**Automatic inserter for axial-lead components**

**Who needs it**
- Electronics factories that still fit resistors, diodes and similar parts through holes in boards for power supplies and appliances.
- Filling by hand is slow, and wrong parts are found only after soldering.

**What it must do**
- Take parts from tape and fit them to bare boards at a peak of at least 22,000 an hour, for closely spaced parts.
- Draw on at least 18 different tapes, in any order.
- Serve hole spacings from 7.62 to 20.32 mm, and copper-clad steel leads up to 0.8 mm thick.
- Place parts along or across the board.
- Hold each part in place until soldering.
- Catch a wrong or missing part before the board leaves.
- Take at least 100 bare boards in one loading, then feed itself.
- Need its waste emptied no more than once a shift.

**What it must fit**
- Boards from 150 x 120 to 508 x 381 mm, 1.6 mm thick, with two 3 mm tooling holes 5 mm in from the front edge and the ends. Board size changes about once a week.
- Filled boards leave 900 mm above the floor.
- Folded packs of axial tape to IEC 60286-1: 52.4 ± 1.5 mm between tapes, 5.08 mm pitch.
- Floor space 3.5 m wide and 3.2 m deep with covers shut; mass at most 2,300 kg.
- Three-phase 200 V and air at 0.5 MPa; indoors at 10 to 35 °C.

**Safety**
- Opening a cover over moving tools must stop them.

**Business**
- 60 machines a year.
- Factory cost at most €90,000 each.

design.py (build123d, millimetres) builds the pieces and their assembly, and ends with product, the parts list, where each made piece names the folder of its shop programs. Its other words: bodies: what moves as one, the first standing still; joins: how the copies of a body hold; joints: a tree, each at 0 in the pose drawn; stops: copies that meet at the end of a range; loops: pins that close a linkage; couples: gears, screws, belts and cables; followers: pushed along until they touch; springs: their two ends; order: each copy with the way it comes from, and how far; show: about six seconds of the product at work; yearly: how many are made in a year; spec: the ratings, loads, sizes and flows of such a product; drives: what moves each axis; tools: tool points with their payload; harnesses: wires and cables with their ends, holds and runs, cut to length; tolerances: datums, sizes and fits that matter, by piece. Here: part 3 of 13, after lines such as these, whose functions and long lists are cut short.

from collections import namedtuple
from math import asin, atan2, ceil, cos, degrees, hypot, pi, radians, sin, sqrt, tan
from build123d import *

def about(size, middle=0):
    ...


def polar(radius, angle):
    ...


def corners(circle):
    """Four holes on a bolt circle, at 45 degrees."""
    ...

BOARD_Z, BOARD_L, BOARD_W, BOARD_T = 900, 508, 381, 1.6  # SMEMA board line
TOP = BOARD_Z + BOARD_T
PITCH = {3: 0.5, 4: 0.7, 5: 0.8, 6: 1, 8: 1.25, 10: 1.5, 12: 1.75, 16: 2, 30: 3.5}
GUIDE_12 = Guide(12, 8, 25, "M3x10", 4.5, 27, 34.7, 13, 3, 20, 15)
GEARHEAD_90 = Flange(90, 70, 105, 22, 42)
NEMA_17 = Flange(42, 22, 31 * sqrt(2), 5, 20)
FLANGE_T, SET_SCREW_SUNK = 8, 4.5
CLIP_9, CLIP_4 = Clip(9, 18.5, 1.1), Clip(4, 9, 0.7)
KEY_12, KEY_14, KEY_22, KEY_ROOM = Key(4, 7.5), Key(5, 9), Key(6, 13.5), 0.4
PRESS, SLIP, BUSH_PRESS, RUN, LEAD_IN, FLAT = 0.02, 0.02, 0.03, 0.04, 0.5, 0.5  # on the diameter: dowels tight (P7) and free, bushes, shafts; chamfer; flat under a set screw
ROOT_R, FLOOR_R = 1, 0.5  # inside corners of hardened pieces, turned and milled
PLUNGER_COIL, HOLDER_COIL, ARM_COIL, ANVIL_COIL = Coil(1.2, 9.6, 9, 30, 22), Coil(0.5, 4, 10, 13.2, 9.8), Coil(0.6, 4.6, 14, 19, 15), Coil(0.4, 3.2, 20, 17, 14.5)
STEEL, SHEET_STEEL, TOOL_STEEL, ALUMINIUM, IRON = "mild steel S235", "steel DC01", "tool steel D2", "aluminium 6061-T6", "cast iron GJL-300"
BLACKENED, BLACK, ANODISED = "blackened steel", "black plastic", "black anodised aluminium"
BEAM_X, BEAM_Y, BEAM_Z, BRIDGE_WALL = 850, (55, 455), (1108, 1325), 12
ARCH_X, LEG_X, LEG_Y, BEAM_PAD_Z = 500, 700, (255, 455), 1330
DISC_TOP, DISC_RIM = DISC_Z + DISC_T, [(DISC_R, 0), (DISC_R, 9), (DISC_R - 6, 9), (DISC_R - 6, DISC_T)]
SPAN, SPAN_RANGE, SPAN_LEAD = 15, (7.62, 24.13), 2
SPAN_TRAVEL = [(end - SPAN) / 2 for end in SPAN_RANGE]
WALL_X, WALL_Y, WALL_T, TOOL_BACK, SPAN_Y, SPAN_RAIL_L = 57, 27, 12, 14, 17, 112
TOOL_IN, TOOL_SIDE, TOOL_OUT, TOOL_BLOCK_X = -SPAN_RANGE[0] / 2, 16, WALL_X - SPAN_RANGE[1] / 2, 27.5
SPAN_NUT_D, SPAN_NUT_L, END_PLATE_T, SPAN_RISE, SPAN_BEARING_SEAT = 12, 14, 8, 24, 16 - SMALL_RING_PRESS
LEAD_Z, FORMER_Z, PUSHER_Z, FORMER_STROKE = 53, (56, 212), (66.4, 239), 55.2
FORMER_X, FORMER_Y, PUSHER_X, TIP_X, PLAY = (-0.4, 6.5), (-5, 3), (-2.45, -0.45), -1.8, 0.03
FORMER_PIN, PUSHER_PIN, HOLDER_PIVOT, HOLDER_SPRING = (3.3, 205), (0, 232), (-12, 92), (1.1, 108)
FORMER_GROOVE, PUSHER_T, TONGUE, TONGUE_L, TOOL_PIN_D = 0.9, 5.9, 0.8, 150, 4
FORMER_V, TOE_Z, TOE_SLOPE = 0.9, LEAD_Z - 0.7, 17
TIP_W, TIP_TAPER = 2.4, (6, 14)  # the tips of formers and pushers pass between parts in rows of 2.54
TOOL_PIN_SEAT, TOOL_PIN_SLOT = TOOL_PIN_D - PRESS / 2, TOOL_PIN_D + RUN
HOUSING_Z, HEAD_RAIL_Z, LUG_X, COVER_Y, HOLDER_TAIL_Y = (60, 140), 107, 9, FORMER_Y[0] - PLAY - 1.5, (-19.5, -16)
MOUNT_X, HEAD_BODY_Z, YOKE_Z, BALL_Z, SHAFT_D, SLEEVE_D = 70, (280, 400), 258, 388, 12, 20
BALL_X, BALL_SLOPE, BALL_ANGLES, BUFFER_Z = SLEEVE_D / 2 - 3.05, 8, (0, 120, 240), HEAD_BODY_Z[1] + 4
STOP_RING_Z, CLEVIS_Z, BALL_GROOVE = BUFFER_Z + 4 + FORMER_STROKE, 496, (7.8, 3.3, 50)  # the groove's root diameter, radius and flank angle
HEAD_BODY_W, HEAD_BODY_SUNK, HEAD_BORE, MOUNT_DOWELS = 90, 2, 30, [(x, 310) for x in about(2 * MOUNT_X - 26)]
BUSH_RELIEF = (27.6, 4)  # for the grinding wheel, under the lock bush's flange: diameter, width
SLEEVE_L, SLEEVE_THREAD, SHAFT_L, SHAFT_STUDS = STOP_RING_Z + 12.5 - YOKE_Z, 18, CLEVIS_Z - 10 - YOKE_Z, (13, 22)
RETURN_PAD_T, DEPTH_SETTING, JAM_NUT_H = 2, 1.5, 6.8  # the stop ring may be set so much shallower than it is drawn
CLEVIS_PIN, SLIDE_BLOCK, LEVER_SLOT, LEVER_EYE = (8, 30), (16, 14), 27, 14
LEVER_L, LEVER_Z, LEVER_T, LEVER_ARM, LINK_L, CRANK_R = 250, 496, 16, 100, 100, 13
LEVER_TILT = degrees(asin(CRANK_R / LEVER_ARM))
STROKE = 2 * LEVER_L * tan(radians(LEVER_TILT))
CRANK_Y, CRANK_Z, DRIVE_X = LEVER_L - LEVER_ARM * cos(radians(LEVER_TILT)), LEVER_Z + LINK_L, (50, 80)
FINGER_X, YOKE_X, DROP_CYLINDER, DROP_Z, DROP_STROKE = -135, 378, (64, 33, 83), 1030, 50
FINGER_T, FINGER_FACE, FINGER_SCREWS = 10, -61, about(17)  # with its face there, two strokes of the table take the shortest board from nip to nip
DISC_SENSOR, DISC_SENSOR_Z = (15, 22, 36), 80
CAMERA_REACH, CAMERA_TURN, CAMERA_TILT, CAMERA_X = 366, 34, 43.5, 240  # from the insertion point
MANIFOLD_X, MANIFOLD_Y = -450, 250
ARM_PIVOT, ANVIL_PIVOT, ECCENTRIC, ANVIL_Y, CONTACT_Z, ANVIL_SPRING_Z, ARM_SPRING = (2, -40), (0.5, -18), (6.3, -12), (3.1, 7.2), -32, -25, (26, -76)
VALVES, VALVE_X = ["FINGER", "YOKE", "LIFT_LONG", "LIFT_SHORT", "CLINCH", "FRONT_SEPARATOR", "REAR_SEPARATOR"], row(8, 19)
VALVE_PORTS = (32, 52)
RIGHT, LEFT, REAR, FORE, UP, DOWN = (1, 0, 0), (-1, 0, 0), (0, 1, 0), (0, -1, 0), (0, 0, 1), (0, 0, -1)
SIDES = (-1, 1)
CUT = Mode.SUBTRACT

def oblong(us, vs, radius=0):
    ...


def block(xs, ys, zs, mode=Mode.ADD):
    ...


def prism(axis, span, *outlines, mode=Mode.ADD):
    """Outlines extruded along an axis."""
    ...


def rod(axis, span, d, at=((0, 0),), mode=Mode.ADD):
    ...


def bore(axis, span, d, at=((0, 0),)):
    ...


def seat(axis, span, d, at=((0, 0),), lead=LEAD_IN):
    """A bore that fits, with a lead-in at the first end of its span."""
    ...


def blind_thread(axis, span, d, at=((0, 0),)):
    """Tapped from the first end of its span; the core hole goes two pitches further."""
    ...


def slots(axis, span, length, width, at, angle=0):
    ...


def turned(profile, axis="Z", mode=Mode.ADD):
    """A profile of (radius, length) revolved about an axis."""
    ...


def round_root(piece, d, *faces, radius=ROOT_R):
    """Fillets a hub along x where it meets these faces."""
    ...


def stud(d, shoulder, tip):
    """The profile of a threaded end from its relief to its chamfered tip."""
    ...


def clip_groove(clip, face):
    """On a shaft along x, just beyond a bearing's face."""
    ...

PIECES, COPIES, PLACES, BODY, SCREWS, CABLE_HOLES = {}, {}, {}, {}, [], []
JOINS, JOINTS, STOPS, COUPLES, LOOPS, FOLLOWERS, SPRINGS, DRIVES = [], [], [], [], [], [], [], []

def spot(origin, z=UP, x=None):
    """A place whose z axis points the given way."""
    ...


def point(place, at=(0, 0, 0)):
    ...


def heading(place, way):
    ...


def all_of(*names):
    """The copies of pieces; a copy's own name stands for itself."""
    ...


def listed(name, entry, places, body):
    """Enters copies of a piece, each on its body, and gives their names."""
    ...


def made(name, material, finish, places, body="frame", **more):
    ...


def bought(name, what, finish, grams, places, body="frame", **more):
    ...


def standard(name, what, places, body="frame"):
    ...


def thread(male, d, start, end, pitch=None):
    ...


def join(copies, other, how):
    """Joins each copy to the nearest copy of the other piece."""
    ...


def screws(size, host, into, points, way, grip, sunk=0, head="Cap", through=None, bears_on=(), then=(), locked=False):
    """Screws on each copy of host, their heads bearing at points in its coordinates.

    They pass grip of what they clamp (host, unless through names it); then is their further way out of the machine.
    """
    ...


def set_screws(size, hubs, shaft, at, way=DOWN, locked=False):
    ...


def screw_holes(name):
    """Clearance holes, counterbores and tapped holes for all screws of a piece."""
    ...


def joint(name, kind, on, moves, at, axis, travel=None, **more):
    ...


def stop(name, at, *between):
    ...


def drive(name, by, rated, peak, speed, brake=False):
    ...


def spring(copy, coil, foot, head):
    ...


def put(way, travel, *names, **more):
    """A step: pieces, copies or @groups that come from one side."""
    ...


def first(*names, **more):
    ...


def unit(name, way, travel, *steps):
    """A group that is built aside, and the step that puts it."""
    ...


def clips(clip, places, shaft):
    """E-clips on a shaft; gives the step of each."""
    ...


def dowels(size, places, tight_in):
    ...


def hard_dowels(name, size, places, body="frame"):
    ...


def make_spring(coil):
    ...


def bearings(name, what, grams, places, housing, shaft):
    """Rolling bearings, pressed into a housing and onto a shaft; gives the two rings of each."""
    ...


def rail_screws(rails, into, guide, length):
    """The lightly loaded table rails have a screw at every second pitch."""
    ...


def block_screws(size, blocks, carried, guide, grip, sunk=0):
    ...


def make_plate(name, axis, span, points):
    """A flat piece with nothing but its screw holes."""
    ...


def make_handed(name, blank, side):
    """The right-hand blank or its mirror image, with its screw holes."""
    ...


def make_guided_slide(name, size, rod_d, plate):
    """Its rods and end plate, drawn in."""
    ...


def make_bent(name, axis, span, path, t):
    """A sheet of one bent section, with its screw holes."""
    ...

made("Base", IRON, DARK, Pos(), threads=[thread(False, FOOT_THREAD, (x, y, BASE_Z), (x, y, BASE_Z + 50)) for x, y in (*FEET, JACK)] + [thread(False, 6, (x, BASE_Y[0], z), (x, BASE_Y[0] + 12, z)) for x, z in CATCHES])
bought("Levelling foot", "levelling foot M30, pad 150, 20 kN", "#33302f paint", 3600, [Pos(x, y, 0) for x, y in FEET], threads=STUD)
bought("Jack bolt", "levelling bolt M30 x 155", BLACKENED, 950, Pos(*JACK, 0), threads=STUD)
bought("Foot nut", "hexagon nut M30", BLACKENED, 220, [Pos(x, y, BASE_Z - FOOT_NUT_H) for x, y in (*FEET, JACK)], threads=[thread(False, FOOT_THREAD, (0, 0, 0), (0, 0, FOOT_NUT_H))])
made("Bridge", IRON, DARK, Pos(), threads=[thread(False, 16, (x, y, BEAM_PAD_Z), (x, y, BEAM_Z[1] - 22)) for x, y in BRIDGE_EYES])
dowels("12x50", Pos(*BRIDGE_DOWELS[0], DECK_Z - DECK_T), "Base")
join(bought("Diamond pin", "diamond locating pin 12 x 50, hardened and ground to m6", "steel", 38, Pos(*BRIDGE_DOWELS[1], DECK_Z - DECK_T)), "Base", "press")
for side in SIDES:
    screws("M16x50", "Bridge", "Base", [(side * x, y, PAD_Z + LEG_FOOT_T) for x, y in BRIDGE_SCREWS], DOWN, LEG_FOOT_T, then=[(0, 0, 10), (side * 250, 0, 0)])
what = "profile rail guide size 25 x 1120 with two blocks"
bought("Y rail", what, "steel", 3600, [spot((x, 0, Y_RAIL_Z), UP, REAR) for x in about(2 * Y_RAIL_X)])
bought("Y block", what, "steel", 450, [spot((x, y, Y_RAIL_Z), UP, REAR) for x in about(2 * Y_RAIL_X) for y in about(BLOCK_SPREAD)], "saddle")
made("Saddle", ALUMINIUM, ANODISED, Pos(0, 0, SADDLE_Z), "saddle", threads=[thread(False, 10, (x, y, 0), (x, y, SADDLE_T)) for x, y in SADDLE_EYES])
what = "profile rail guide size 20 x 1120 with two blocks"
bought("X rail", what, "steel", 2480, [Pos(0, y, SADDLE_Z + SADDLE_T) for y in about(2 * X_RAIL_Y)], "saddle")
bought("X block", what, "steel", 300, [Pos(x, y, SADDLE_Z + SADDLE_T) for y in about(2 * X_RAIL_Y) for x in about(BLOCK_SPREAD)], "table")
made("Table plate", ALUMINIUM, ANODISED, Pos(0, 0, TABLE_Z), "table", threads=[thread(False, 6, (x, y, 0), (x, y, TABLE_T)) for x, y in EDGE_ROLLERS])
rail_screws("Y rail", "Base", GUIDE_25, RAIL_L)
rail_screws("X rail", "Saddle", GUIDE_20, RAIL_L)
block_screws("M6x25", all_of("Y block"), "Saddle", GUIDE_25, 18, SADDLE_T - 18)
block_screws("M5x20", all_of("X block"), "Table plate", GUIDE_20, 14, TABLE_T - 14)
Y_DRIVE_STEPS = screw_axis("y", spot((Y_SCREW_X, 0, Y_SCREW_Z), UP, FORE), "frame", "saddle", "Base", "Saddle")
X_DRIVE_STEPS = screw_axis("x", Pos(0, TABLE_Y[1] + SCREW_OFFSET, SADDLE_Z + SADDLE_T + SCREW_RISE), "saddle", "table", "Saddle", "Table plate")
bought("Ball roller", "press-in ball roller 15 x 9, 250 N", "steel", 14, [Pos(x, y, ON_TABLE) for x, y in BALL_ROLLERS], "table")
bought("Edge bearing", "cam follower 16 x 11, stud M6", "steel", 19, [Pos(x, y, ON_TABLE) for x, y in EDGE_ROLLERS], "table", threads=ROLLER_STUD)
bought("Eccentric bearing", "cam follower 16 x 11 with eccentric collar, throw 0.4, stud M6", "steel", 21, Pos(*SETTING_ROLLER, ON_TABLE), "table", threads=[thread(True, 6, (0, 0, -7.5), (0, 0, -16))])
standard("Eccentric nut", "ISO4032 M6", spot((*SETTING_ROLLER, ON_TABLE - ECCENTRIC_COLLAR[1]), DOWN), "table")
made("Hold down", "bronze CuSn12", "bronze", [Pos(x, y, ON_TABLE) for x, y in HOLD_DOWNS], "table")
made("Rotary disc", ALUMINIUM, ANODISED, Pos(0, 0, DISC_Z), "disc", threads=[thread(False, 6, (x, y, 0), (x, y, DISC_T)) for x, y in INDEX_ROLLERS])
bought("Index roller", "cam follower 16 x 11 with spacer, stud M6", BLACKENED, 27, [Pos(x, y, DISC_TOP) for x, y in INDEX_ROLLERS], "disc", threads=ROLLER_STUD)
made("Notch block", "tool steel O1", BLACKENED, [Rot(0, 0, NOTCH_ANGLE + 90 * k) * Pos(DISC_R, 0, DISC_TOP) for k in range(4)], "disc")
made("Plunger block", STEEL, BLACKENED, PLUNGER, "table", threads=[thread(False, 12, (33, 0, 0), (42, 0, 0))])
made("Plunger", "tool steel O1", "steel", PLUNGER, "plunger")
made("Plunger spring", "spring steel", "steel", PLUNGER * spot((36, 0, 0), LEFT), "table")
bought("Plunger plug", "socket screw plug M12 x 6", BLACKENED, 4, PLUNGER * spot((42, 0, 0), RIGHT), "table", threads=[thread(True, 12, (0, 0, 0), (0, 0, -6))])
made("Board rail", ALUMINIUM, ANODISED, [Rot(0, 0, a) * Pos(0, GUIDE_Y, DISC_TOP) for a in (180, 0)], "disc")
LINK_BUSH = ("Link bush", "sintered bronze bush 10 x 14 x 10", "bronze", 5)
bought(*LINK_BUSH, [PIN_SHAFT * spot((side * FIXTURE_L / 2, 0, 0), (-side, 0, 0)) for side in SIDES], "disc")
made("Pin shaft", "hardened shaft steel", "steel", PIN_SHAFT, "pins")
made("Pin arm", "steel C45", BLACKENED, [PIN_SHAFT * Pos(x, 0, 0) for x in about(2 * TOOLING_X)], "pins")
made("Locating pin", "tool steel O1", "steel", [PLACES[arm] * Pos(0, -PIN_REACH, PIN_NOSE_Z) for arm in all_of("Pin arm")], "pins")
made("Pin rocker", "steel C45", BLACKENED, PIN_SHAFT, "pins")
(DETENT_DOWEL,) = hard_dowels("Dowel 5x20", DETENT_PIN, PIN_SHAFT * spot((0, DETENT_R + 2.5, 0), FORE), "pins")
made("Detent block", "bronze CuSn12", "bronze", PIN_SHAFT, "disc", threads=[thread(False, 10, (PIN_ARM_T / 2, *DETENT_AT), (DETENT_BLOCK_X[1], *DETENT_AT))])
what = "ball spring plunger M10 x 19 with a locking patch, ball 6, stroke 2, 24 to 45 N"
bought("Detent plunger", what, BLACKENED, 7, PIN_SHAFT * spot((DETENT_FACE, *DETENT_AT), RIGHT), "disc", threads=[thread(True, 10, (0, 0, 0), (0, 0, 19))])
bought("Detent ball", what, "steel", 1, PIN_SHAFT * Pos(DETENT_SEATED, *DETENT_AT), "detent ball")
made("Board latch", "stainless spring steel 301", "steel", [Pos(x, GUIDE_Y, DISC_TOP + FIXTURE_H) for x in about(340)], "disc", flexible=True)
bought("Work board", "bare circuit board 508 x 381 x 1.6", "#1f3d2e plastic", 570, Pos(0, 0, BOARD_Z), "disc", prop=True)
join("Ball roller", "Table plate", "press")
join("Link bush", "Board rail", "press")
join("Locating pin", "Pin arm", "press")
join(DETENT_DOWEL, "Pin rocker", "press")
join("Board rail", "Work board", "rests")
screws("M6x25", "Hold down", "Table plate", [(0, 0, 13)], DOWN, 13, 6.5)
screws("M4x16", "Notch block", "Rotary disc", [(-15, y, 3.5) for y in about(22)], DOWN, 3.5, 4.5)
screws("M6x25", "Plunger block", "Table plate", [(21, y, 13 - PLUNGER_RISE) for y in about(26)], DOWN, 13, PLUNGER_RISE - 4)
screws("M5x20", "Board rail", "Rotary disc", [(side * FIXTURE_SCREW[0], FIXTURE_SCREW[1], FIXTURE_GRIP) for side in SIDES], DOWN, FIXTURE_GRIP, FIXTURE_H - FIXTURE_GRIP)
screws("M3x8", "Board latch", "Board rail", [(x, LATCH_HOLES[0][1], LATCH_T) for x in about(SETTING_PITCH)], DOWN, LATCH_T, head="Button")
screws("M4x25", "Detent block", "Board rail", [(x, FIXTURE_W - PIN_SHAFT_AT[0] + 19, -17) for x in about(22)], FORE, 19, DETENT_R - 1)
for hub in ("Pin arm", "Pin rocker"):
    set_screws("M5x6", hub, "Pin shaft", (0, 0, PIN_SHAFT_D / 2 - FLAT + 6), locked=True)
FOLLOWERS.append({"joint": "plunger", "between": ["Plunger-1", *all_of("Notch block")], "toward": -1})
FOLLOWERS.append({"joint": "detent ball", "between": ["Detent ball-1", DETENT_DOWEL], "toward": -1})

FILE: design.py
# ================================================================ Span slides, alike in head and clinch
def make_span_screw():
    with BuildPart() as screw:
        rod("X", (5 - WALL_X - END_PLATE_T, 34), 8)
        rod("X", (-WALL_X - 23, 44.5), 5)
        for xs in ((-WALL_X - 23, -WALL_X - 11), (36, 44.5)):
            block(xs, (-2.5, FLAT - 2.5), about(5), CUT)
        clip_groove(CLIP_4, -WALL_X - END_PLATE_T)
    return screw.part


def end_plate(name, d, span):
    """Closes one end of a span slide, and stops the tools at their widest."""
    with BuildPart() as plate:
        prism("X", (0, END_PLATE_T), oblong((-21, WALL_Y + WALL_T - SPAN_Y), about(68), 3))
        bore("X", (0, END_PLATE_T), 13)
        seat("X", span, d, lead=0.3)
        screw_holes(name)
    return plate.part


def make_span_motor_plate():
    """NEMA 17 face."""
    return end_plate("Span motor plate", NEMA_17.pilot + RUN, (END_PLATE_T, 0))


def make_span_bearing_plate():
    return end_plate("Span bearing plate", SPAN_BEARING_SEAT, (0, 5))


def span_lug(z):
    """The lug on a tool housing's back that holds its bronze nut."""
    block((TOOL_IN, TOOL_SIDE), (TOOL_BACK, WALL_Y - 1), about(18, z))
    bore("X", (TOOL_IN, TOOL_SIDE), 8.5, [(SPAN_Y, z)])
    bore("X", (TOOL_IN, TOOL_IN + SPAN_NUT_L), SPAN_NUT_D, [(SPAN_Y, z)])


def span_axis(unit_name, origin, on, wall, rail_z, screw_z, housings, tool_steps, way):
    """A right and left screw spaces two housings on one rail. Gives its steps."""
    name, rotor, slides = f"{unit_name} span", f"{unit_name} span screw", [BODY[copy] for copy in housings]
    axis, outer = origin * Pos(0, SPAN_Y, screw_z), WALL_X + END_PLATE_T
    what = "miniature rail guide size 12 x 112 with two blocks"
    rail = bought("Span rail", what, "steel", 70, origin * spot((0, WALL_Y, rail_z), FORE), on)
    blocks = bought("Span block", what, "steel", 34, [origin * spot((side * (SPAN / 2 + TOOL_BLOCK_X), WALL_Y, rail_z), FORE) for side in SIDES], slides)
    what = "right and left lead screw Tr8x2 with two bronze nuts"
    (screw,) = bought("Span screw", what, "steel", 40, axis, rotor)
    nuts = bought("Span nut", what, "bronze", 7, [axis * spot((side * (SPAN / 2 + TOOL_IN), 0, 0), (side, 0, 0)) for side in SIDES], slides)
    (motor_plate,) = made("Span motor plate", ALUMINIUM, "aluminium", axis * Pos(WALL_X, 0, 0), on)
    (bearing_plate,) = made("Span bearing plate", ALUMINIUM, "aluminium", axis * Pos(-outer, 0, 0), on)
    what = "NEMA 17 stepper motor 24 V 1.7 A, 0.45 N m, with encoder"
    motor = bought("Span stepper", what, BLACK, 420, axis * spot((outer, 0, 0), LEFT), on)
    motor += bought("Span stepper shaft", what, "steel", 8, axis * spot((outer, 0, 0), LEFT) * Rot(0, 0, 90), rotor)
    (coupling,) = bought("Span coupling", "disc coupling 16 x 20, bores 5", "aluminium", 9, axis * spot((44.75, 0, 0), RIGHT), rotor)
    (rings,) = bearings("Span bearing", "BEARING 625", 5, [axis * spot((-outer, 0, 0), RIGHT)], bearing_plate, screw)
    JOINS.extend([nut, housing, "glue"] for nut, housing in zip(nuts, housings))  # retaining compound
    rail_screws(rail, wall, GUIDE_12, SPAN_RAIL_L)
    for carriage, housing in zip(blocks, housings):
        block_screws("M3x10", [carriage], housing, GUIDE_12, TOOL_BACK - ANVIL_Y[1] - 0.1)
    ears = [(WALL_Y + WALL_T / 2 - SPAN_Y, z) for z in about(56)]
    screws("M4x16", [motor_plate], wall, [(END_PLATE_T, y, z) for y, z in ears], LEFT, END_PLATE_T)
    screws("M4x16", [bearing_plate], wall, [(0, y, z) for y, z in ears], RIGHT, END_PLATE_T)
    screws("M3x8", [motor_plate], motor[0], [(3.5, y, z) for y, z in corners(NEMA_17.circle)], RIGHT, END_PLATE_T - 3.5, 3.5, head="Button")
    screws("M4x8", [bearing_plate], bearing_plate, [(0, -11.2, 0)], RIGHT, 0, head="Button", through=[], bears_on=rings[:1])  # its head keeps the bearing in
    set_screws("M3x4", coupling, screw, (FLAT - 6.5, 0, -6), RIGHT)
    set_screws("M3x4", coupling, motor[1], (FLAT - 6.5, 0, 6), RIGHT)
    joint(name, "slide", on, slides[1], point(axis), RIGHT, SPAN_TRAVEL)
    joint(f"{name} left", "slide", on, slides[0], point(axis), LEFT, SPAN_TRAVEL)
    joint(rotor, "hinge", on, rotor, point(axis), RIGHT)
    COUPLES.append({"follows": rotor, "drive": name, "ratio": -360 / SPAN_LEAD, "between": [screw, nuts[1]], "unit": True})
    COUPLES.append({"follows": f"{name} left", "drive": rotor, "ratio": -SPAN_LEAD / 360, "between": [nuts[0], screw], "unit": True})
    stop(name, SPAN_TRAVEL[0], housings[1], housings[0])
    stop(name, SPAN_TRAVEL[1], housings[1], motor_plate)
    drive(name, motor, 200, 300, 30)
    # The bearing is pressed into its plate, then onto the screw while the screw's bare driven end stands on the anvil.
    return [put(way, 130, *rail), put(LEFT, 60, blocks[0]), put(RIGHT, 60, blocks[1]),
            *unit(f"{unit_name} tools", way, 200, first(screw, *nuts), *unit(f"left {unit_name} tool", LEFT, 100, *tool_steps(1)),
                  *unit(f"{name} bearing", LEFT, 40, first(bearing_plate), put(LEFT, 20, *rings)), *clips(CLIP_4, [axis * spot((-outer, 0, 0), LEFT)], screw),
                  *unit(f"right {unit_name} tool", RIGHT, 100, *tool_steps(2))),
            put(RIGHT, 60, coupling), *unit(f"{name} motor", RIGHT, 80, first(motor_plate), put(RIGHT, 40, *motor))]


def both(origin, at=(0, 0, 0), way=None):
    """A place in the left and in the right tool; way is the right one's z axis."""
    return [origin * spot((side * (SPAN / 2 + at[0]), *at[1:]), (side * way[0], *way[1:]) if way else UP) for side in SIDES]


def turned_about(origin, at=(0, 0, 0)):
    """The same for a piece that serves as the left one when turned round."""
    left, right = both(origin, at)
    return [left * Rot(0, 0, 180), right]


# ================================================================ Insertion head but for its lower tooling
def tool_housing():
    """A channel for former and pusher, a lug for holder and shear block, a wing for the rail block."""
    front, (low, high) = FORMER_Y[0] - PLAY, about(GUIDE_12.block_w, HEAD_RAIL_Z)
    with BuildPart() as housing:
        block((TOOL_IN, TOOL_SIDE), (front, TOOL_BACK), HOUSING_Z)
        prism("Y", (ANVIL_Y[1] + 0.1, TOOL_BACK), [(0, low - 8), (TOOL_SIDE, low - 8), (TOOL_SIDE, low, 5.5), (TOOL_OUT, low), (TOOL_OUT, high), (TOOL_SIDE, high, 5.5), (TOOL_SIDE, high + 8), (0, high + 8)])
        block((LUG_X, TOOL_SIDE), (-17, front), (HOUSING_Z[0], HOLDER_PIVOT[1] + 5))
        block((PUSHER_X[0] - PLAY, FORMER_X[1] + PLAY), (front, FORMER_Y[1] + PLAY), HOUSING_Z, CUT)
        span_lug(HEAD_RAIL_Z + SPAN_RISE)
        bore("X", (LUG_X, TOOL_SIDE), 3, [HOLDER_PIVOT])
    return housing.part


def former_blank():
    """The ramp on its front swings the holder clear."""
    (front, back), (tip, top) = FORMER_Y, FORMER_Z
    with BuildPart() as bar:
        prism("X", FORMER_X, [(back, tip), (back, top), (front, top), (front, tip + 33), (-back, tip + 28), (-back, tip)])
    return bar.part


def tip_reliefs(tip):
    """The outlines that narrow a tool from both sides."""
    low, high = (tip + z for z in TIP_TAPER)
    return [[(side * y, z) for y, z in ((TIP_W / 2, tip - 1), (TIP_W / 2, low), (FORMER_Y[1] + 0.5, high), (FORMER_Y[1] + 0.5, tip - 1))] for side in SIDES]


def former():
    """The V across its tip centres the lead, its outer lip shears it, and its groove bends and guides it."""
    bar, tip, (inner, outer) = former_blank(), FORMER_Z[0], FORMER_X
    with BuildPart() as tool:
        add(bar)
        prism("Y", FORMER_Y, [(inner + 1.6, tip), (outer - 0.3, tip), (outer - 2.5, tip + 1.6), (inner + 2.4, tip + 1.6)], mode=CUT)
        prism("X", FORMER_X, [(-FORMER_V, tip), (FORMER_V, tip), (0, tip + FORMER_V, 0.2)], mode=CUT)
        prism("X", FORMER_X, *tip_reliefs(tip), mode=CUT)
        block((inner, FORMER_GROOVE / 2), about(FORMER_GROOVE), FORMER_Z, CUT)
        bore("Y", FORMER_Y, TOOL_PIN_SEAT, [FORMER_PIN])
    return tool.part


def holder_lever(root=FLOOR_R):
    """Its toe lies under the lead while the former bends it down. The toe's face is square to the line from the pivot, so that the load cannot swing it open."""
    (low, toe), (outer, inner) = about(3 * tan(radians(TOE_SLOPE)), TOE_Z), HOLDER_TAIL_Y
    with BuildPart() as lever:
        prism("X", (TIP_X, 4), [(-13, 49), (-8, 49), (-8, 74, 1.6), (-3, 74, 1.9), (-3, 78, 1.9), (-8, 78, 1.6), (-8, 96, 2), (inner, 97, 1.6), (inner, 112), (outer, 112), (outer, HOLDER_PIVOT[1])])
        prism("Z", (49, toe), [(TIP_X, -9), (TIP_X, 1.5), (PUSHER_X[1] - 0.05, 1.5), (PUSHER_X[1] - 0.05, -8, root), (4, -8), (4, -9)])
        prism("X", (TIP_X, 4), [(-8, low), (-1.5, low, 1.6), (1.5, toe), (-8, toe)], mode=CUT)
        rod("X", (4, LUG_X - 0.05), 6.5, [HOLDER_PIVOT])
        if root:
            round_root(lever, 6.5, 4, radius=root)
        bore("X", (TIP_X, LUG_X), 4 + PLAY, [HOLDER_PIVOT])
        bore("Y", (COVER_Y - 0.8 - HOLDER_COIL.fitted_length, inner), 4.2, [HOLDER_SPRING])
    return lever.part


def make_left_tool_housing():
    return make_handed("Left tool housing", tool_housing(), -1)


def make_right_tool_housing():
    return make_handed("Right tool housing", tool_housing(), 1)


def make_left_former():
    return make_handed("Left former", former(), -1)


def make_right_former():
    return make_handed("Right former", former(), 1)


def make_left_holder():
    return make_handed("Left holder", holder_lever(), -1)


def make_right_holder():
    return make_handed("Right holder", holder_lever(), 1)


def make_pusher(narrowed=True):
    """Its tongue runs in the former's groove, on top of the bent lead, and goes on up the blade as a rib."""
    (tip, top), ys = PUSHER_Z, about(PUSHER_T)
    with BuildPart() as pusher:
        prism("Y", ys, [(TIP_X, tip), (PUSHER_X[1], tip), (PUSHER_X[1], top - 14), (4, top - 14), (4, top), (-3.7, top), (-3.7, top - 14), (PUSHER_X[0], top - 16), (PUSHER_X[0], tip + 6), (TIP_X, tip + 4)])
        block((PUSHER_X[1], TONGUE / 2), about(TONGUE), (tip, tip + TONGUE_L))
        if narrowed:
            prism("X", PUSHER_X, *tip_reliefs(tip), mode=CUT)
        bore("Y", ys, TOOL_PIN_SEAT, [PUSHER_PIN])
    return pusher.part


def make_shear_block():
    edge = LEAD_Z - 0.4
    return make_plate("Shear block", "X", about(LUG_X - FORMER_X[1] - PLAY), [(-16, 46.5), (3, 46.5), (3, edge - 1), (1.5, edge), (-6, edge, 1), (-6, 76), (-16, 76)])


def make_tool_cover():
    with BuildPart() as cover:
        prism("Y", about(3), oblong((TOOL_IN, TOOL_SIDE), (HOLDER_PIVOT[1] + 7, HOUSING_Z[1]), 1))
        for side in SIDES:
            bore("Y", (side * 0.8, side * 1.5), 4.2, [HOLDER_SPRING])
        screw_holes("Tool cover")
    return cover.part


def make_head_mount():
    """Dowelled to the bridge; a groove sets the head body square to the span rail."""
    flank, (low, high) = [(WALL_X, 85), (WALL_X, 190, 12), (MOUNT_X, 205), (MOUNT_X, HEAD_BODY_Z[1] + 10, 8)], HEAD_BODY_Z
    with BuildPart() as mount:
        prism("Y", (WALL_Y, BEAM_Y[0]), flank + [(-x, *rest) for x, *rest in flank[::-1]])
        prism("Y", (WALL_Y, WALL_Y + HEAD_BODY_SUNK), oblong(about(HEAD_BODY_W + 0.1), (low - 9, high + 20), 8), mode=CUT)
        bore("Y", (WALL_Y, BEAM_Y[0]), 8 + SLIP, MOUNT_DOWELS)
        screw_holes("Head mount")
    return mount.part


def make_head_body():
    """One bore in line for the guide bush and the lock bush; the room between them holds grease."""
    flank, high = [(HEAD_BODY_W / 2, WALL_Y + HEAD_BODY_SUNK), (HEAD_BODY_W / 2, WALL_Y - 16), (25, WALL_Y - 16), (25, -25)], HEAD_BODY_Z[1] - HEAD_BODY_Z[0]
    with BuildPart() as body:
        prism("Z", (0, high), flank + [(-x, y) for x, y in flank[::-1]])
        for end in (0, high):
            seat("Z", (end, high / 2), HEAD_BORE)
        bore("Y", (-25, 0), 6, [(0, 45)])
        screw_holes("Head body")
    return body.part


def make_lock_bush():
    """Keeps the balls in the inner shaft's groove until the formers are down; its recess lets them out at any setting of the stop ring."""
    r, tight, free = SLEEVE_D / 2, (HEAD_BORE + BUSH_PRESS) / 2, BALL_Z - FORMER_STROKE - HEAD_BODY_Z[1]
    neck, relief = BUSH_RELIEF[0] / 2, BUSH_RELIEF[1]
    with BuildPart() as bush:
        turned([(r, 4 - LEAD_IN), (r + LEAD_IN, 4), (21, 4), (21, 0), (neck, 0, ROOT_R), (neck, -relief, ROOT_R), (tight, -relief),
                (tight, free - 6), (14.5, free - 7), (r + 2.2, free - 7), (r + 2.2, free + DEPTH_SETTING + 1.6), (r, free + DEPTH_SETTING + 3.8)])
    return bush.part


def make_hollow_shaft():
    """Ground between its two threads. The three holes fall toward the inner shaft, so that the balls stay in its groove."""
    r, drills = SLEEVE_D / 2, [Solid.make_cylinder(6.1 / 2, 10, Plane(place).offset(-5)) for place in BALL_SEATS]
    end = [(SHAFT_D / 2, 0), (r - 0.7, 0), (r, 0.7), (r, SLEEVE_THREAD), (r - 0.7, SLEEVE_THREAD), (r - 0.7, SLEEVE_THREAD + 2), (r - RUN / 2, SLEEVE_THREAD + 2)]
    with BuildPart() as shaft:
        turned(end + [(radius, SLEEVE_L - z) for radius, z in end[::-1]])
        add(drills, mode=CUT)
    return shaft.part


def make_inner_shaft():
    """Its hardened groove is a race that fits the balls."""
    r, groove, (root, race, flank) = (SHAFT_D - RUN) / 2, BALL_Z - YOKE_Z, BALL_GROOVE
    apex = root / 2 + race - race / cos(radians(flank))
    mouth = (r - apex) / tan(radians(flank))
    with BuildPart() as shaft:
        turned([*stud(8, -RETURN_PAD_T, -SHAFT_STUDS[0])[::-1], (r, -RETURN_PAD_T), (r, groove - mouth), (apex, groove, race), (r, groove + mouth), (r, SHAFT_L), *stud(8, SHAFT_L, SHAFT_L + SHAFT_STUDS[1])])
    return shaft.part


def make_stop_ring():
    """Screwed up or down to set the formers' depth, then locked."""
    with BuildPart() as ring:
        rod("Z", (0, 12), 40)
        chamfer(ring.edges().filter_by(GeomType.CIRCLE), 0.5)
        bore("Z", (0, 12), SLEEVE_D)
        screw_holes("Stop ring")
    return ring.part


def make_former_yoke(root=FLOOR_R):
    """The formers' pins slide in its slot as the span changes."""
    z = FORMER_PIN[1] - YOKE_Z
    with BuildPart() as yoke:
        prism("X", about(44), [(3.5, z - 7), (19, z - 7), (19, 18), (-16, 18), (-16, 0), (12, 0, root), (12, z + 7, root), (3.5, z + 7)])
        slots("Y", (3.5, 19), 36, TOOL_PIN_SLOT, [(0, z)])
        bore("Z", (0, SLEEVE_THREAD), SLEEVE_D)
        screw_holes("Former yoke")
    return yoke.part


def make_pusher_yoke(root=FLOOR_R):
    """Screwed tight to the inner shaft's shoulder, and locked."""
    z = PUSHER_PIN[1] - YOKE_Z
    with BuildPart() as yoke:
        prism("X", about(38), [(3.5, z - 6), (10, z - 6), (10, -RETURN_PAD_T), (-10, -RETURN_PAD_T), (-10, -17.5), (3.5, -17.5, root)])
        slots("Y", (3.5, 10), 30, TOOL_PIN_SLOT, [(0, z)])
        bore("Z", (0, -SHAFT_STUDS[0] - 2), 8)
        bore("Z", (0, -19), 8 - PITCH[8])
        screw_holes("Pusher yoke")
    return yoke.part


def make_return_pad():
    """On the way up the pusher yoke lifts the formers through it."""
    with BuildPart() as pad:
        prism("Z", (-RETURN_PAD_T, 0), oblong(about(38), about(20), 2))
        bore("Z", (-RETURN_PAD_T, 0), SHAFT_D + 1)
    return pad.part

def make_clevis():
    """Turned on its stud to line up with the lever and to set the pushers' lowest place, then locked by its jam nut."""
    pin = LEVER_Z + STROKE / 2 - CLEVIS_Z
    with BuildPart() as clevis:
        prism("X", about(30), [(-10, 0), (10, 0), (10, pin + 10, 8), (-10, pin + 10, 8)])
        block(about(LEVER_T + 0.2), about(20), (14, pin + 10), CUT)
        bore("X", about(30), CLEVIS_PIN[0] - PRESS, [(0, pin)])
        bore("Z", (0, 14), 8)
    return clevis.part


def make_head_lever(stock=0):
    """The slide block runs in its hardened window, which is greased from above."""
    with BuildPart() as lever:
        prism("X", about(LEVER_T), [(16, -16, 14), (16, 16, 14), (-LEVER_ARM, 16), (20 - LEVER_L, LEVER_EYE), (-LEVER_L - 22, LEVER_EYE, 8), (-LEVER_L - 22, -LEVER_EYE, 8), (20 - LEVER_L, -LEVER_EYE), (-LEVER_ARM, -16)])
        prism("X", about(LEVER_T), oblong(about(LEVER_SLOT - 2 * stock, -LEVER_L - 1), about(SLIDE_BLOCK[1] - 2 * stock), 3.2), mode=CUT)
        bore("Z", (0, LEVER_EYE), 6, [(0, -LEVER_L - 1)])
        seat("X", about(LEVER_T), 16)
        bore("X", about(LEVER_T), 8, [(-LEVER_ARM, 0)])
    return lever.part


def make_slide_block():
    """Turns on the clevis pin; a cross hole leads the grease to the pin and to its lower face."""
    length, high = SLIDE_BLOCK
    with BuildPart() as slide:
        prism("X", about(LEVER_T), oblong(about(length), about(high - RUN), 1))
        bore("X", about(LEVER_T), CLEVIS_PIN[0] + PLAY)
        bore("Z", about(high), 2.5)
    return slide.part


def make_lever_fork():
    foot, gap = BEAM_PAD_Z - TOP - LEVER_Z, LEVER_T / 2 + 0.05
    flank = [(44, foot), (44, foot + 14), (20, foot + 14, 7.5), (20, 18), (gap, 18), (gap, -28, 7.5)]
    with BuildPart() as fork:
        prism("Y", about(36), flank + [(-x, *rest) for x, *rest in flank[::-1]])
        bore("X", about(40), 12 - PRESS)
        screw_holes("Lever fork")
    return fork.part


def make_crank_link():
    with BuildPart() as link:
        prism("X", (0, 11.8), oblong(about(26), (-13, LINK_L + 13), 12))
        seat("X", (0, 11.8), 14, [(0, 0), (0, LINK_L)])
    return link.part


def make_crank():
    with BuildPart() as crank:
        rod("X", (0, 42), 45)
        chamfer(crank.edges().filter_by(GeomType.CIRCLE), 1)
        seat("X", (42, 17.5), GEARHEAD_90.shaft)
        block((17.5, 42), (0, KEY_22.top + KEY_ROOM), about(KEY_22.width), CUT)
        blind_thread("X", (0, 13), 8, [(0, CRANK_R)])
        screw_holes("Crank")
    return crank.part


def make_drive_bracket():
    foot = BEAM_PAD_Z - TOP - CRANK_Z
    flank = [(72, foot), (72, foot + 22), (46, foot + 22, 7.5), (46, 46, 6)]
    with BuildPart() as bracket:
        prism("X", (DRIVE_X[0] - DRIVE_X[1], 0), flank + [(-y, *rest) for y, *rest in flank[::-1]])
        seat("X", (0, DRIVE_X[0] - DRIVE_X[1]), GEARHEAD_90.pilot + RUN)
        screw_holes("Drive bracket")
    return bracket.part


def make_span_knob():
    with BuildPart() as knob:
        turned([(2.5, 0), (8, 0), (8, 9), (14, 9, 1), (14, 20, 2), (0, 20), (0, 15), (2.5, 15)])
        screw_holes("Span knob")
    return knob.part


HEAD, BALLS = Pos(0, 0, TOP), [f"ball {k + 1}" for k in range(len(BALL_ANGLES))]
BALL_SEATS = [Rot(0, 0, a) * spot((BALL_X, 0, BALL_Z - YOKE_Z), heading(Rot(0, -BALL_SLOPE, 0), RIGHT)) for a in BALL_ANGLES]
HANDS, TOOLS = ("left", "right"), ["left tool", "right tool"]
FORMERS, PUSHERS, HOLDERS = ([f"{hand} {tool}" for hand in HANDS] for tool in ("former", "pusher", "holder"))
made("Head mount", STEEL, BLACKENED, HEAD)
made("Head body", "steel C45", BLACKENED, HEAD * Pos(0, 0, HEAD_BODY_Z[0]), threads=[thread(False, 6, (0, -25, 45), (0, -HEAD_BORE / 2, 45))])
dowels("8x40", [HEAD * spot((x, WALL_Y, z), REAR) for x, z in MOUNT_DOWELS], "Bridge")
bought("Grease nipple", "grease nipple DIN 71412 A, M6", "zinc steel", 3, HEAD * spot((0, -25, HEAD_BODY_Z[0] + 45), FORE), threads=[thread(True, 6, (0, 0, 0), (0, 0, -5))])
bought("Guide bush", "sintered bronze bush 20 x 30 x 30", "bronze", 85, HEAD * Pos(0, 0, HEAD_BODY_Z[0]))
made("Lock bush", "bearing steel 100Cr6", "steel", HEAD * Pos(0, 0, HEAD_BODY_Z[1]))
bought("Head buffer", "urethane washer 40 x 22 x 4", "black rubber", 4, HEAD * Pos(0, 0, BUFFER_Z), material="rubber PU")
AT_YOKES = HEAD * Pos(0, 0, YOKE_Z)
made("Hollow shaft", "alloy steel 42CrMo4", "steel", AT_YOKES, "hollow shaft", threads=[thread(True, SLEEVE_D, (0, 0, a), (0, 0, b), 1) for a, b in ((0, SLEEVE_THREAD), (SLEEVE_L - SLEEVE_THREAD, SLEEVE_L))])
made("Inner shaft", "alloy steel 42CrMo4", "steel", AT_YOKES, "inner shaft", threads=[thread(True, 8, (0, 0, a), (0, 0, b)) for a, b in ((-SHAFT_STUDS[0], -RETURN_PAD_T), (SHAFT_L, SHAFT_L + SHAFT_STUDS[1]))])
standard("Coupling ball", "BALL 6", [AT_YOKES * place for place in BALL_SEATS], BALLS)
made("Stop ring", "steel C45", BLACKENED, HEAD * Pos(0, 0, STOP_RING_Z), "hollow shaft", threads=[thread(False, SLEEVE_D, (0, 0, 0), (0, 0, 12), 1)])
made("Former yoke", "steel C45", "steel", AT_YOKES, "hollow shaft", threads=[thread(False, SLEEVE_D, (0, 0, 0), (0, 0, 18), 1)])
made("Pusher yoke", "steel C45", "steel", AT_YOKES, "inner shaft", threads=[thread(False, 8, (0, 0, -RETURN_PAD_T), (0, 0, -SHAFT_STUDS[0] - 2))])
made("Return pad", "rubber PU", "black rubber", AT_YOKES, "inner shaft")
made("Clevis", "steel C45", BLACKENED, HEAD * Pos(0, 0, CLEVIS_Z), "inner shaft", threads=[thread(False, 8, (0, 0, 0), (0, 0, 14))])
standard("Jam nut", "ISO4032 M8", HEAD * Pos(0, 0, CLEVIS_Z - JAM_NUT_H), "inner shaft")
WRIST = HEAD * Pos(0, 0, LEVER_Z + STROKE / 2)
hard_dowels("Clevis pin", CLEVIS_PIN, WRIST * spot((-CLEVIS_PIN[1] / 2, 0, 0), RIGHT), "inner shaft")
made("Slide block", "bronze CuSn12", "bronze", WRIST * Rot(-LEVER_TILT, 0, 0), "slide block")
PIVOT, CRANK = HEAD * Pos(0, LEVER_L, LEVER_Z), HEAD * Pos(0, CRANK_Y, CRANK_Z)
LINK_X = (LEVER_T / 2, LEVER_T / 2 + 12)
made("Lever fork", STEEL, BLACKENED, PIVOT)
standard("Lever pin", "ISO2338 12x40", PIVOT * spot((-20, 0, 0), RIGHT))
made("Head lever", "alloy steel 42CrMo4", BLACKENED, PIVOT * Rot(-LEVER_TILT, 0, 0), "lever",
     threads=[thread(False, 8, (-8, -LEVER_ARM, 0), (8, -LEVER_ARM, 0)), thread(False, 6, (0, -LEVER_L - 1, LEVER_EYE), (0, -LEVER_L - 1, SLIDE_BLOCK[1] / 2))])
listed("Grease nipple", PIECES["Grease nipple"], PLACES["Head lever-1"] * Pos(0, -LEVER_L - 1, LEVER_EYE), "lever")
bought("Lever bush", "sintered bronze bush 12 x 16 x 16", "bronze", 10, PIVOT * spot((-LEVER_T / 2, 0, 0), RIGHT), "lever")
made("Drive bracket", STEEL, BLACKENED, CRANK * Pos(DRIVE_X[1], 0, 0))
what = "AC servo motor 750 W 200 V with planetary gearbox 5:1, 11.3 N m and brake 12 N m at the output, absolute encoder"
bought("Head servo", what, BLACK, 5600, CRANK * spot((DRIVE_X[1], 0, 0), LEFT))
bought("Head servo shaft", what, "steel", 210, CRANK * spot((DRIVE_X[1], 0, 0), LEFT, UP), "crank")
made("Crank", "steel C45", BLACKENED, CRANK * Pos(LINK_X[1], 0, 0), "crank", threads=[thread(False, 8, (0, 0, CRANK_R), (13, 0, CRANK_R))])
made("Crank link", "aluminium 7075-T6", "aluminium", CRANK * Pos(LINK_X[0] + 0.1, 0, CRANK_R - LINK_L), "link")
LINK_BUSHES = bought(*LINK_BUSH, [CRANK * spot((LINK_X[0] + 1, 0, z), RIGHT) for z in (CRANK_R - LINK_L, CRANK_R)], "link")
LINK_PINS = [CRANK * spot((LINK_X[0], 0, CRANK_R - LINK_L), RIGHT), CRANK * spot((LINK_X[1], 0, CRANK_R), LEFT)]
bought("Link pin", "shoulder screw 10 x 12, M8", BLACKENED, 21, LINK_PINS, ["lever", "crank"], threads=[thread(True, 8, (0, 0, 0), (0, 0, -11))])
for hand, place, tool, former_body, holder_body in zip(("Left", "Right"), both(HEAD), TOOLS, FORMERS, HOLDERS):
    side = 1 if hand == "Right" else -1
    made(f"{hand} tool housing", "tool steel P20", BLACKENED, place, tool, threads=[thread(False, 3, (side * LUG_X, *HOLDER_PIVOT), (side * TOOL_SIDE, *HOLDER_PIVOT))])
    made(f"{hand} former", TOOL_STEEL, "steel", place, former_body)
    made(f"{hand} holder", TOOL_STEEL, "steel", place, holder_body)
TOOL_HOUSINGS = all_of("Left tool housing", "Right tool housing")
made("Pusher", TOOL_STEEL, "steel", turned_about(HEAD), PUSHERS)
made("Shear block", TOOL_STEEL, "steel", both(HEAD, ((FORMER_X[1] + PLAY + LUG_X) / 2, 0, 0)), TOOLS)
made("Tool cover", "tool steel P20", "steel", turned_about(HEAD, (0, COVER_Y, 0)), TOOLS)
standard("Former pin", f"ISO2338 {TOOL_PIN_D}x16", both(HEAD, (FORMER_PIN[0], FORMER_Y[0], FORMER_PIN[1]), REAR), FORMERS)
standard("Pusher pin", f"ISO2338 {TOOL_PIN_D}x12", both(HEAD, (PUSHER_PIN[0], -2.9, PUSHER_PIN[1]), REAR), PUSHERS)
bought("Holder pin", "low-head shoulder screw 4 x 11, M3", "steel", 1.7, both(HEAD, (LUG_X, *HOLDER_PIVOT), LEFT), TOOLS, threads=[thread(True, 3, (0, 0, 0), (0, 0, -6))])
made("Holder spring", "spring steel", "steel", both(HEAD, (HOLDER_SPRING[0], COVER_Y - 0.8, HOLDER_SPRING[1]), FORE), TOOLS)
for name, other in (("Guide bush", "Head body"), ("Lock bush", "Head body"), ("Clevis pin", "Clevis"), ("Lever pin", "Lever fork"), ("Lever bush", "Head lever"), (LINK_BUSHES, "Crank link"),
                    ("Former pin-1", "Left former"), ("Former pin-2", "Right former"), ("Pusher pin", "Pusher")):
    join(name, other, "press")
join("Head buffer", "Lock bush", "glue")
join("Return pad", "Pusher yoke", "glue")
screws("M10x40", "Head mount", "Bridge", [(x, WALL_Y, z) for x, _ in MOUNT_DOWELS for z in (235, 385)], REAR, BEAM_Y[0] - WALL_Y)
screws("M8x30", "Head body", "Head mount", [(x, WALL_Y - 16, z) for x in about(73) for z in (15, 105)], REAR, 16 + HEAD_BODY_SUNK)
screws("M8x30", "Lever fork", "Bridge", [(x, 0, BEAM_PAD_Z - TOP - LEVER_Z + 14) for x in about(70)], DOWN, 14)
screws("M10x40", "Drive bracket", "Bridge", [(-15, y, BEAM_PAD_Z - TOP - CRANK_Z + 22) for y in about(124)], DOWN, 22)
screws("M6x25", "Head servo", "Drive bracket", [(x, y, -FLANGE_T) for x, y in corners(GEARHEAD_90.circle)], UP, FLANGE_T)
set_screws("M5x6", "Crank", "Head servo shaft", (30, KEY_22.top + 6, 0), FORE, locked=True)
set_screws("M5x6", "Former yoke", "Hollow shaft", (0, -SLEEVE_D / 2 - 6, 9), REAR, locked=True)
set_screws("M5x6", "Stop ring", "Hollow shaft", (0, -SLEEVE_D / 2 - 6, 6), REAR, locked=True)
set_screws("M5x6", "Pusher yoke", "Inner shaft", (0, -10, -8.5), REAR, locked=True)
for side, housing in zip(SIDES, TOOL_HOUSINGS):
    screws("M3x10", [housing], housing, [(side * 11.3, COVER_Y - 1.5, z) for z in (105, 134)], REAR, 3, through=["Tool cover"])
    screws("M3x8", [housing], housing, [(side * (FORMER_X[1] + PLAY), -11, z) for z in (64.5, 71.5)], (side, 0, 0), LUG_X - FORMER_X[1] - PLAY, head="Button", through=["Shear block"])

# At bottom dead centre the pushers stand 0.84 over the board; the servo turns back before it, at the height of each part's leads.
joint("insertion", "hinge", "frame", "crank", point(CRANK), RIGHT)
joint("link", "hinge", "crank", "link", point(LINK_PINS[1]), RIGHT)
joint("lever", "hinge", "frame", "lever", point(PIVOT), RIGHT, (0, 2 * LEVER_TILT))
joint("inner shaft", "slide", "frame", "inner shaft", point(AT_YOKES), DOWN, (0, STROKE))
joint("hollow shaft", "slide", "frame", "hollow shaft", point(AT_YOKES), DOWN, (0, FORMER_STROKE))
LOOPS.append({"between": ["link", "lever"], "at": list(point(LINK_PINS[0])), "axis": RIGHT})
joint("slide block", "slide", "lever", "slide block", point(WRIST), heading(PLACES["Head lever-1"], REAR), (0, hypot(LEVER_L, STROKE / 2) - LEVER_L))
LOOPS.append({"between": ["slide block", "inner shaft"], "at": list(point(WRIST)), "axis": RIGHT})
FOLLOWERS.append({"joint": "hollow shaft", "between": ["Hollow shaft-1", "Return pad-1"], "toward": 1})
for name, ball in zip(BALLS, all_of("Coupling ball")):
    joint(name, "slide", "hollow shaft", name, point(PLACES[ball]), heading(PLACES[ball], UP), (-0.05, 2.2))
    FOLLOWERS.append({"joint": name, "between": [ball, "Inner shaft-1"], "toward": -1})
stop("hollow shaft", FORMER_STROKE, "Stop ring-1", "Head buffer-1")
drive("insertion", ["Head servo-1", "Head servo shaft-1"], 11.3, 34, 3600, brake=True)
for k, (hand, tool) in enumerate(zip(("Left", "Right"), TOOLS)):
    former_pin, pusher_pin = (point(PLACES[f"{pin}-{k + 1}"], (0, 0, 10)) for pin in ("Former pin", "Pusher pin"))
    joint(FORMERS[k], "slide", "hollow shaft", FORMERS[k], former_pin, (SIDES[k], 0, 0), SPAN_TRAVEL)
    joint(PUSHERS[k], "slide", tool, PUSHERS[k], pusher_pin, DOWN, (0, STROKE))
    LOOPS.append({"between": [tool, FORMERS[k]], "type": "slot", "at": [former_pin.X, 0, TOP + HEAD_RAIL_Z], "axis": REAR, "along": UP})
    LOOPS.append({"between": ["inner shaft", PUSHERS[k]], "type": "slot", "at": list(pusher_pin), "axis": REAR, "along": RIGHT})
    joint(HOLDERS[k], "hinge", tool, HOLDERS[k], point(PLACES[f"Holder pin-{k + 1}"]), LEFT, (0, 8))
    FOLLOWERS.append({"joint": HOLDERS[k], "between": [f"{hand} holder-1", f"{hand} former-1"], "toward": -1})
    spring(f"Holder spring-{k + 1}", HOLDER_COIL, tool, HOLDERS[k])


def make_holder_spring():
    return make_spring(HOLDER_COIL)


def head_tool_steps(k):
    hand, inward = ("Left", RIGHT) if k == 1 else ("Right", LEFT)
    return [first(f"{hand} tool housing"), put(DOWN, 40, f"Shear block-{k}"), put(UP, 100, f"{hand} former"), put(UP, 160, f"Pusher-{k}"), put(REAR, 40, f"Former pin-{k}", f"Pusher pin-{k}"),
            put(FORE, 30, f"Tool cover-{k}"), put(FORE, 30, f"Holder spring-{k}"), put(FORE, 30, f"{hand} holder"), put(inward, 30, f"Holder pin-{k}")]


HEAD_SPAN_STEPS = span_axis("head", HEAD, "frame", "Head mount", HEAD_RAIL_Z, HEAD_RAIL_Z + SPAN_RISE, TOOL_HOUSINGS, head_tool_steps, FORE)
bought("Span knob", "knurled aluminium knob 28, bore 5", "aluminium", 20, HEAD * spot((-WALL_X - END_PLATE_T - 1, SPAN_Y, HEAD_RAIL_Z + SPAN_RISE), LEFT), "head span screw")
set_screws("M3x4", "Span knob", "Span screw", (FLAT - 6.5, 0, 4.5), RIGHT)
HEAD_STEPS = [
    *unit("head", FORE, 800, first("Head mount"), put(FORE, 60, "Head body"), put(FORE, 20, "Grease nipple-1"), put(DOWN, 250, "Guide bush"), put(UP, 100, "Lock bush"), put(UP, 30, "Head buffer"),
          *unit("shafts", UP, 180, first("Hollow shaft"), put(UP, 250, "Inner shaft"), *(put(heading(PLACES[ball], UP), 20, ball) for ball in all_of("Coupling ball"))),
          put(UP, 60, "Stop ring"), put(UP, 30, "Jam nut"), put(UP, 30, "Clevis"), put(DOWN, 220, "Former yoke"),
          {"group": "pusher yoke", "steps": [first("Pusher yoke"), put(UP, 10, "Return pad")]}, first("@pusher yoke", path=[[0, 0, -SHAFT_STUDS[0] - 0.5], [0, -60, 0]]), *HEAD_SPAN_STEPS, put(LEFT, 60, "Span knob")),
    put(FORE, 60, "Dowel 8x40"), put(UP, 150, "Lever fork"), *unit("lever", UP, 80, first("Head lever"), put(LEFT, 30, "Lever bush", "Slide block"), put(heading(PLACES["Head lever-1"], UP), 20, "Grease nipple-2"),
          *unit("link", RIGHT, 30, first("Crank link"), put(LEFT, 20, *LINK_BUSHES)), put(RIGHT, 40, "Link pin-1")),
    put(LEFT, 70, "Lever pin", "Clevis pin"),
    *unit("head drive", RIGHT, 900, first("Drive bracket"), put(RIGHT, 60, "Head servo", "Head servo shaft"), put(LEFT, 50, "Crank")), put(LEFT, 60, "Link pin-2")]


# ================================================================ Transfer finger, index yoke, camera and valves
def make_drop_bracket():
    return make_plate("Drop bracket", "X", about(70), [(0, 4), (16, 4), (BEAM_Y[0] - DROP_CYLINDER[1] / 2, 70), (BEAM_Y[0] - DROP_CYLINDER[1] / 2, 135), (0, 135)])


def make_transfer_finger():
    """Cranked under the span knob; z runs down from its slide."""
    length, face = DROP_Z - 8 - DROP_STROKE - BOARD_Z + 1, FINGER_FACE - FINGER_X
    return make_plate("Transfer finger", "Y", about(FINGER_T), [(-16, 0), (30, 0), (face, 50, 10), (face, length), (face - 8, length), (face - 8, 58, 5.5), (face - 20, 58), (18, 18, 5.5), (-16, 18)])


def make_disc_sensor():
    """Looks down at the code holes: their number tells the disc's quarter, and their edges its angle."""
    t, w, h = DISC_SENSOR
    return make_plate("Disc sensor", "X", (0, t), oblong(about(w), about(h), 2))


def make_index_yoke():
    """Its socket drops over an index roller."""
    length = DROP_Z - 8 - DROP_STROKE - DISC_TOP - 15
    with BuildPart() as yoke:
        turned([*stud(8, 0, -8)[::-1], (15, 0), (15, length), (10, length), (8.1, length - 2), (8.1, length - 13), (0, length - 13)])
    return yoke.part


def make_drop_slide():
    slide = make_guided_slide("Drop slide", DROP_CYLINDER, 10, 8)
    with BuildPart() as tapped:
        add(slide)
        bore("Z", (0, 8), 8)
    return tapped.part


def make_camera():
    """Looks along z at the insertion point, through its ring lamp."""
    with BuildPart() as camera:
        block(about(30), about(30), (-22, 28))
        turned([(0, 28), (29, 28, 4), (29, 98, 6), (16, 98), (16, 90), (0, 90)])
        screw_holes("Camera")
    return camera.part


def make_camera_bracket():
    """A strip on edge holds the camera forward, where it sees past the span motor and the feed plates"""
    knee, tip = (point(CAMERA_SEAT, (x, 15, 0)) for x in about(40))
    return make_bent("Camera bracket", "Z", (-12, 28), [(CAMERA_X + 26, BEAM_Y[0]), (knee.X, BEAM_Y[0]), (knee.X, knee.Y), (tip.X, tip.Y)], 5)


def make_valve_manifold():
    """Each valve has its solenoid behind, a hand override on top and push-in fittings in front; the first is the dump valve."""
    with BuildPart() as manifold:
        block(about(200), about(80), (0, 22))
        for x in VALVE_X:
            prism("X", about(17, x), [(-30, 22), (38, 22), (38, 62, 2), (12, 62, 2), (12, 58), (-30, 58)])
        rod("Z", (58, 60), 5, [(x, 4) for x in VALVE_X])
        rod("Y", (-38, -30), 14, [(VALVE_X[0], sum(VALVE_PORTS) / 2)])
        rod("Y", (-38, -30), 9, [(x, z) for x in VALVE_X[1:] for z in VALVE_PORTS])
        rod("X", (-125, -100), 14, [(y, 11) for y in about(40)])  # exhaust silencers
        screw_holes("Valve manifold")
    return manifold.part


DROPS, DROP_STUD = [spot((x, 0, DROP_Z), DOWN) for x in (FINGER_X, YOKE_X)], [thread(True, 8, (0, 0, 0), (0, 0, -8))]
made("Drop bracket", ALUMINIUM, ANODISED, [Pos(x, DROP_CYLINDER[1] / 2, DROP_Z) for x in (FINGER_X, YOKE_X)])
what = "guided air cylinder, bore 16, stroke 50, with end lock and reed switches"
bought("Drop cylinder", what, "#4a4e54 paint", 420, DROPS)
bought("Drop slide", what, BLACKENED, 170, DROPS, ["finger", "yoke"], threads=[thread(False, 8, (0, 0, 0), (0, 0, 8))])
made("Transfer finger", ALUMINIUM, ANODISED, DROPS[0] * Pos(0, 0, 8), "finger")
made("Index yoke", "steel C45", BLACKENED, DROPS[1] * Pos(0, 0, 8), "yoke", threads=DROP_STUD)
bought("Disc sensor", "laser light sensor 15 x 22 x 36, 24 V PNP, background suppressed, range 300", BLACK, 20, PLACES["Drop bracket-2"] * Pos(35, 16, DISC_SENSOR_Z))
CAMERA_OUT, CAMERA_RISE = polar(CAMERA_REACH, CAMERA_TILT)
CAMERA_SEAT = HEAD * Rot(0, 0, -CAMERA_TURN) * Pos(CAMERA_OUT, 0, CAMERA_RISE)
made("Camera bracket", STEEL, BLACKENED, HEAD * Pos(0, 0, CAMERA_RISE))
bought("Camera", "teaching camera with lens and ring lamp, 24 V 5 W", "#e8e8e8 paint", 380, CAMERA_SEAT * Rot(0, -90 - CAMERA_TILT, 0))
bought("Valve manifold", "valve manifold with dump valve and seven 5/2 solenoid valves, one port plugged, 24 V 8 W", "aluminium", 1300, Pos(MANIFOLD_X, MANIFOLD_Y, BEAM_PAD_Z))
screws("M8x30", "Drop bracket", "Bridge", [(x, 22.5, 112) for x in about(44)], REAR, 16, 22.5)
screws("M5x50", "Drop cylinder", "Drop bracket", [(0, DROP_CYLINDER[1] / 2, z) for z in (-22, -62)], FORE, DROP_CYLINDER[1])
screws("M4x25", "Transfer finger", "Drop slide", [(x, 0, 18) for x in FINGER_SCREWS], DOWN, 18)
screws("M4x25", "Disc sensor", "Drop bracket", [(DISC_SENSOR[0], -6, z) for z in about(25.4)], LEFT, DISC_SENSOR[0])
screws("M6x16", "Camera bracket", "Bridge", [(x, BEAM_Y[0] - 5, z) for x, z in zip(about(16, CAMERA_X + 6), about(16, 8))], REAR, 5, head="Button")
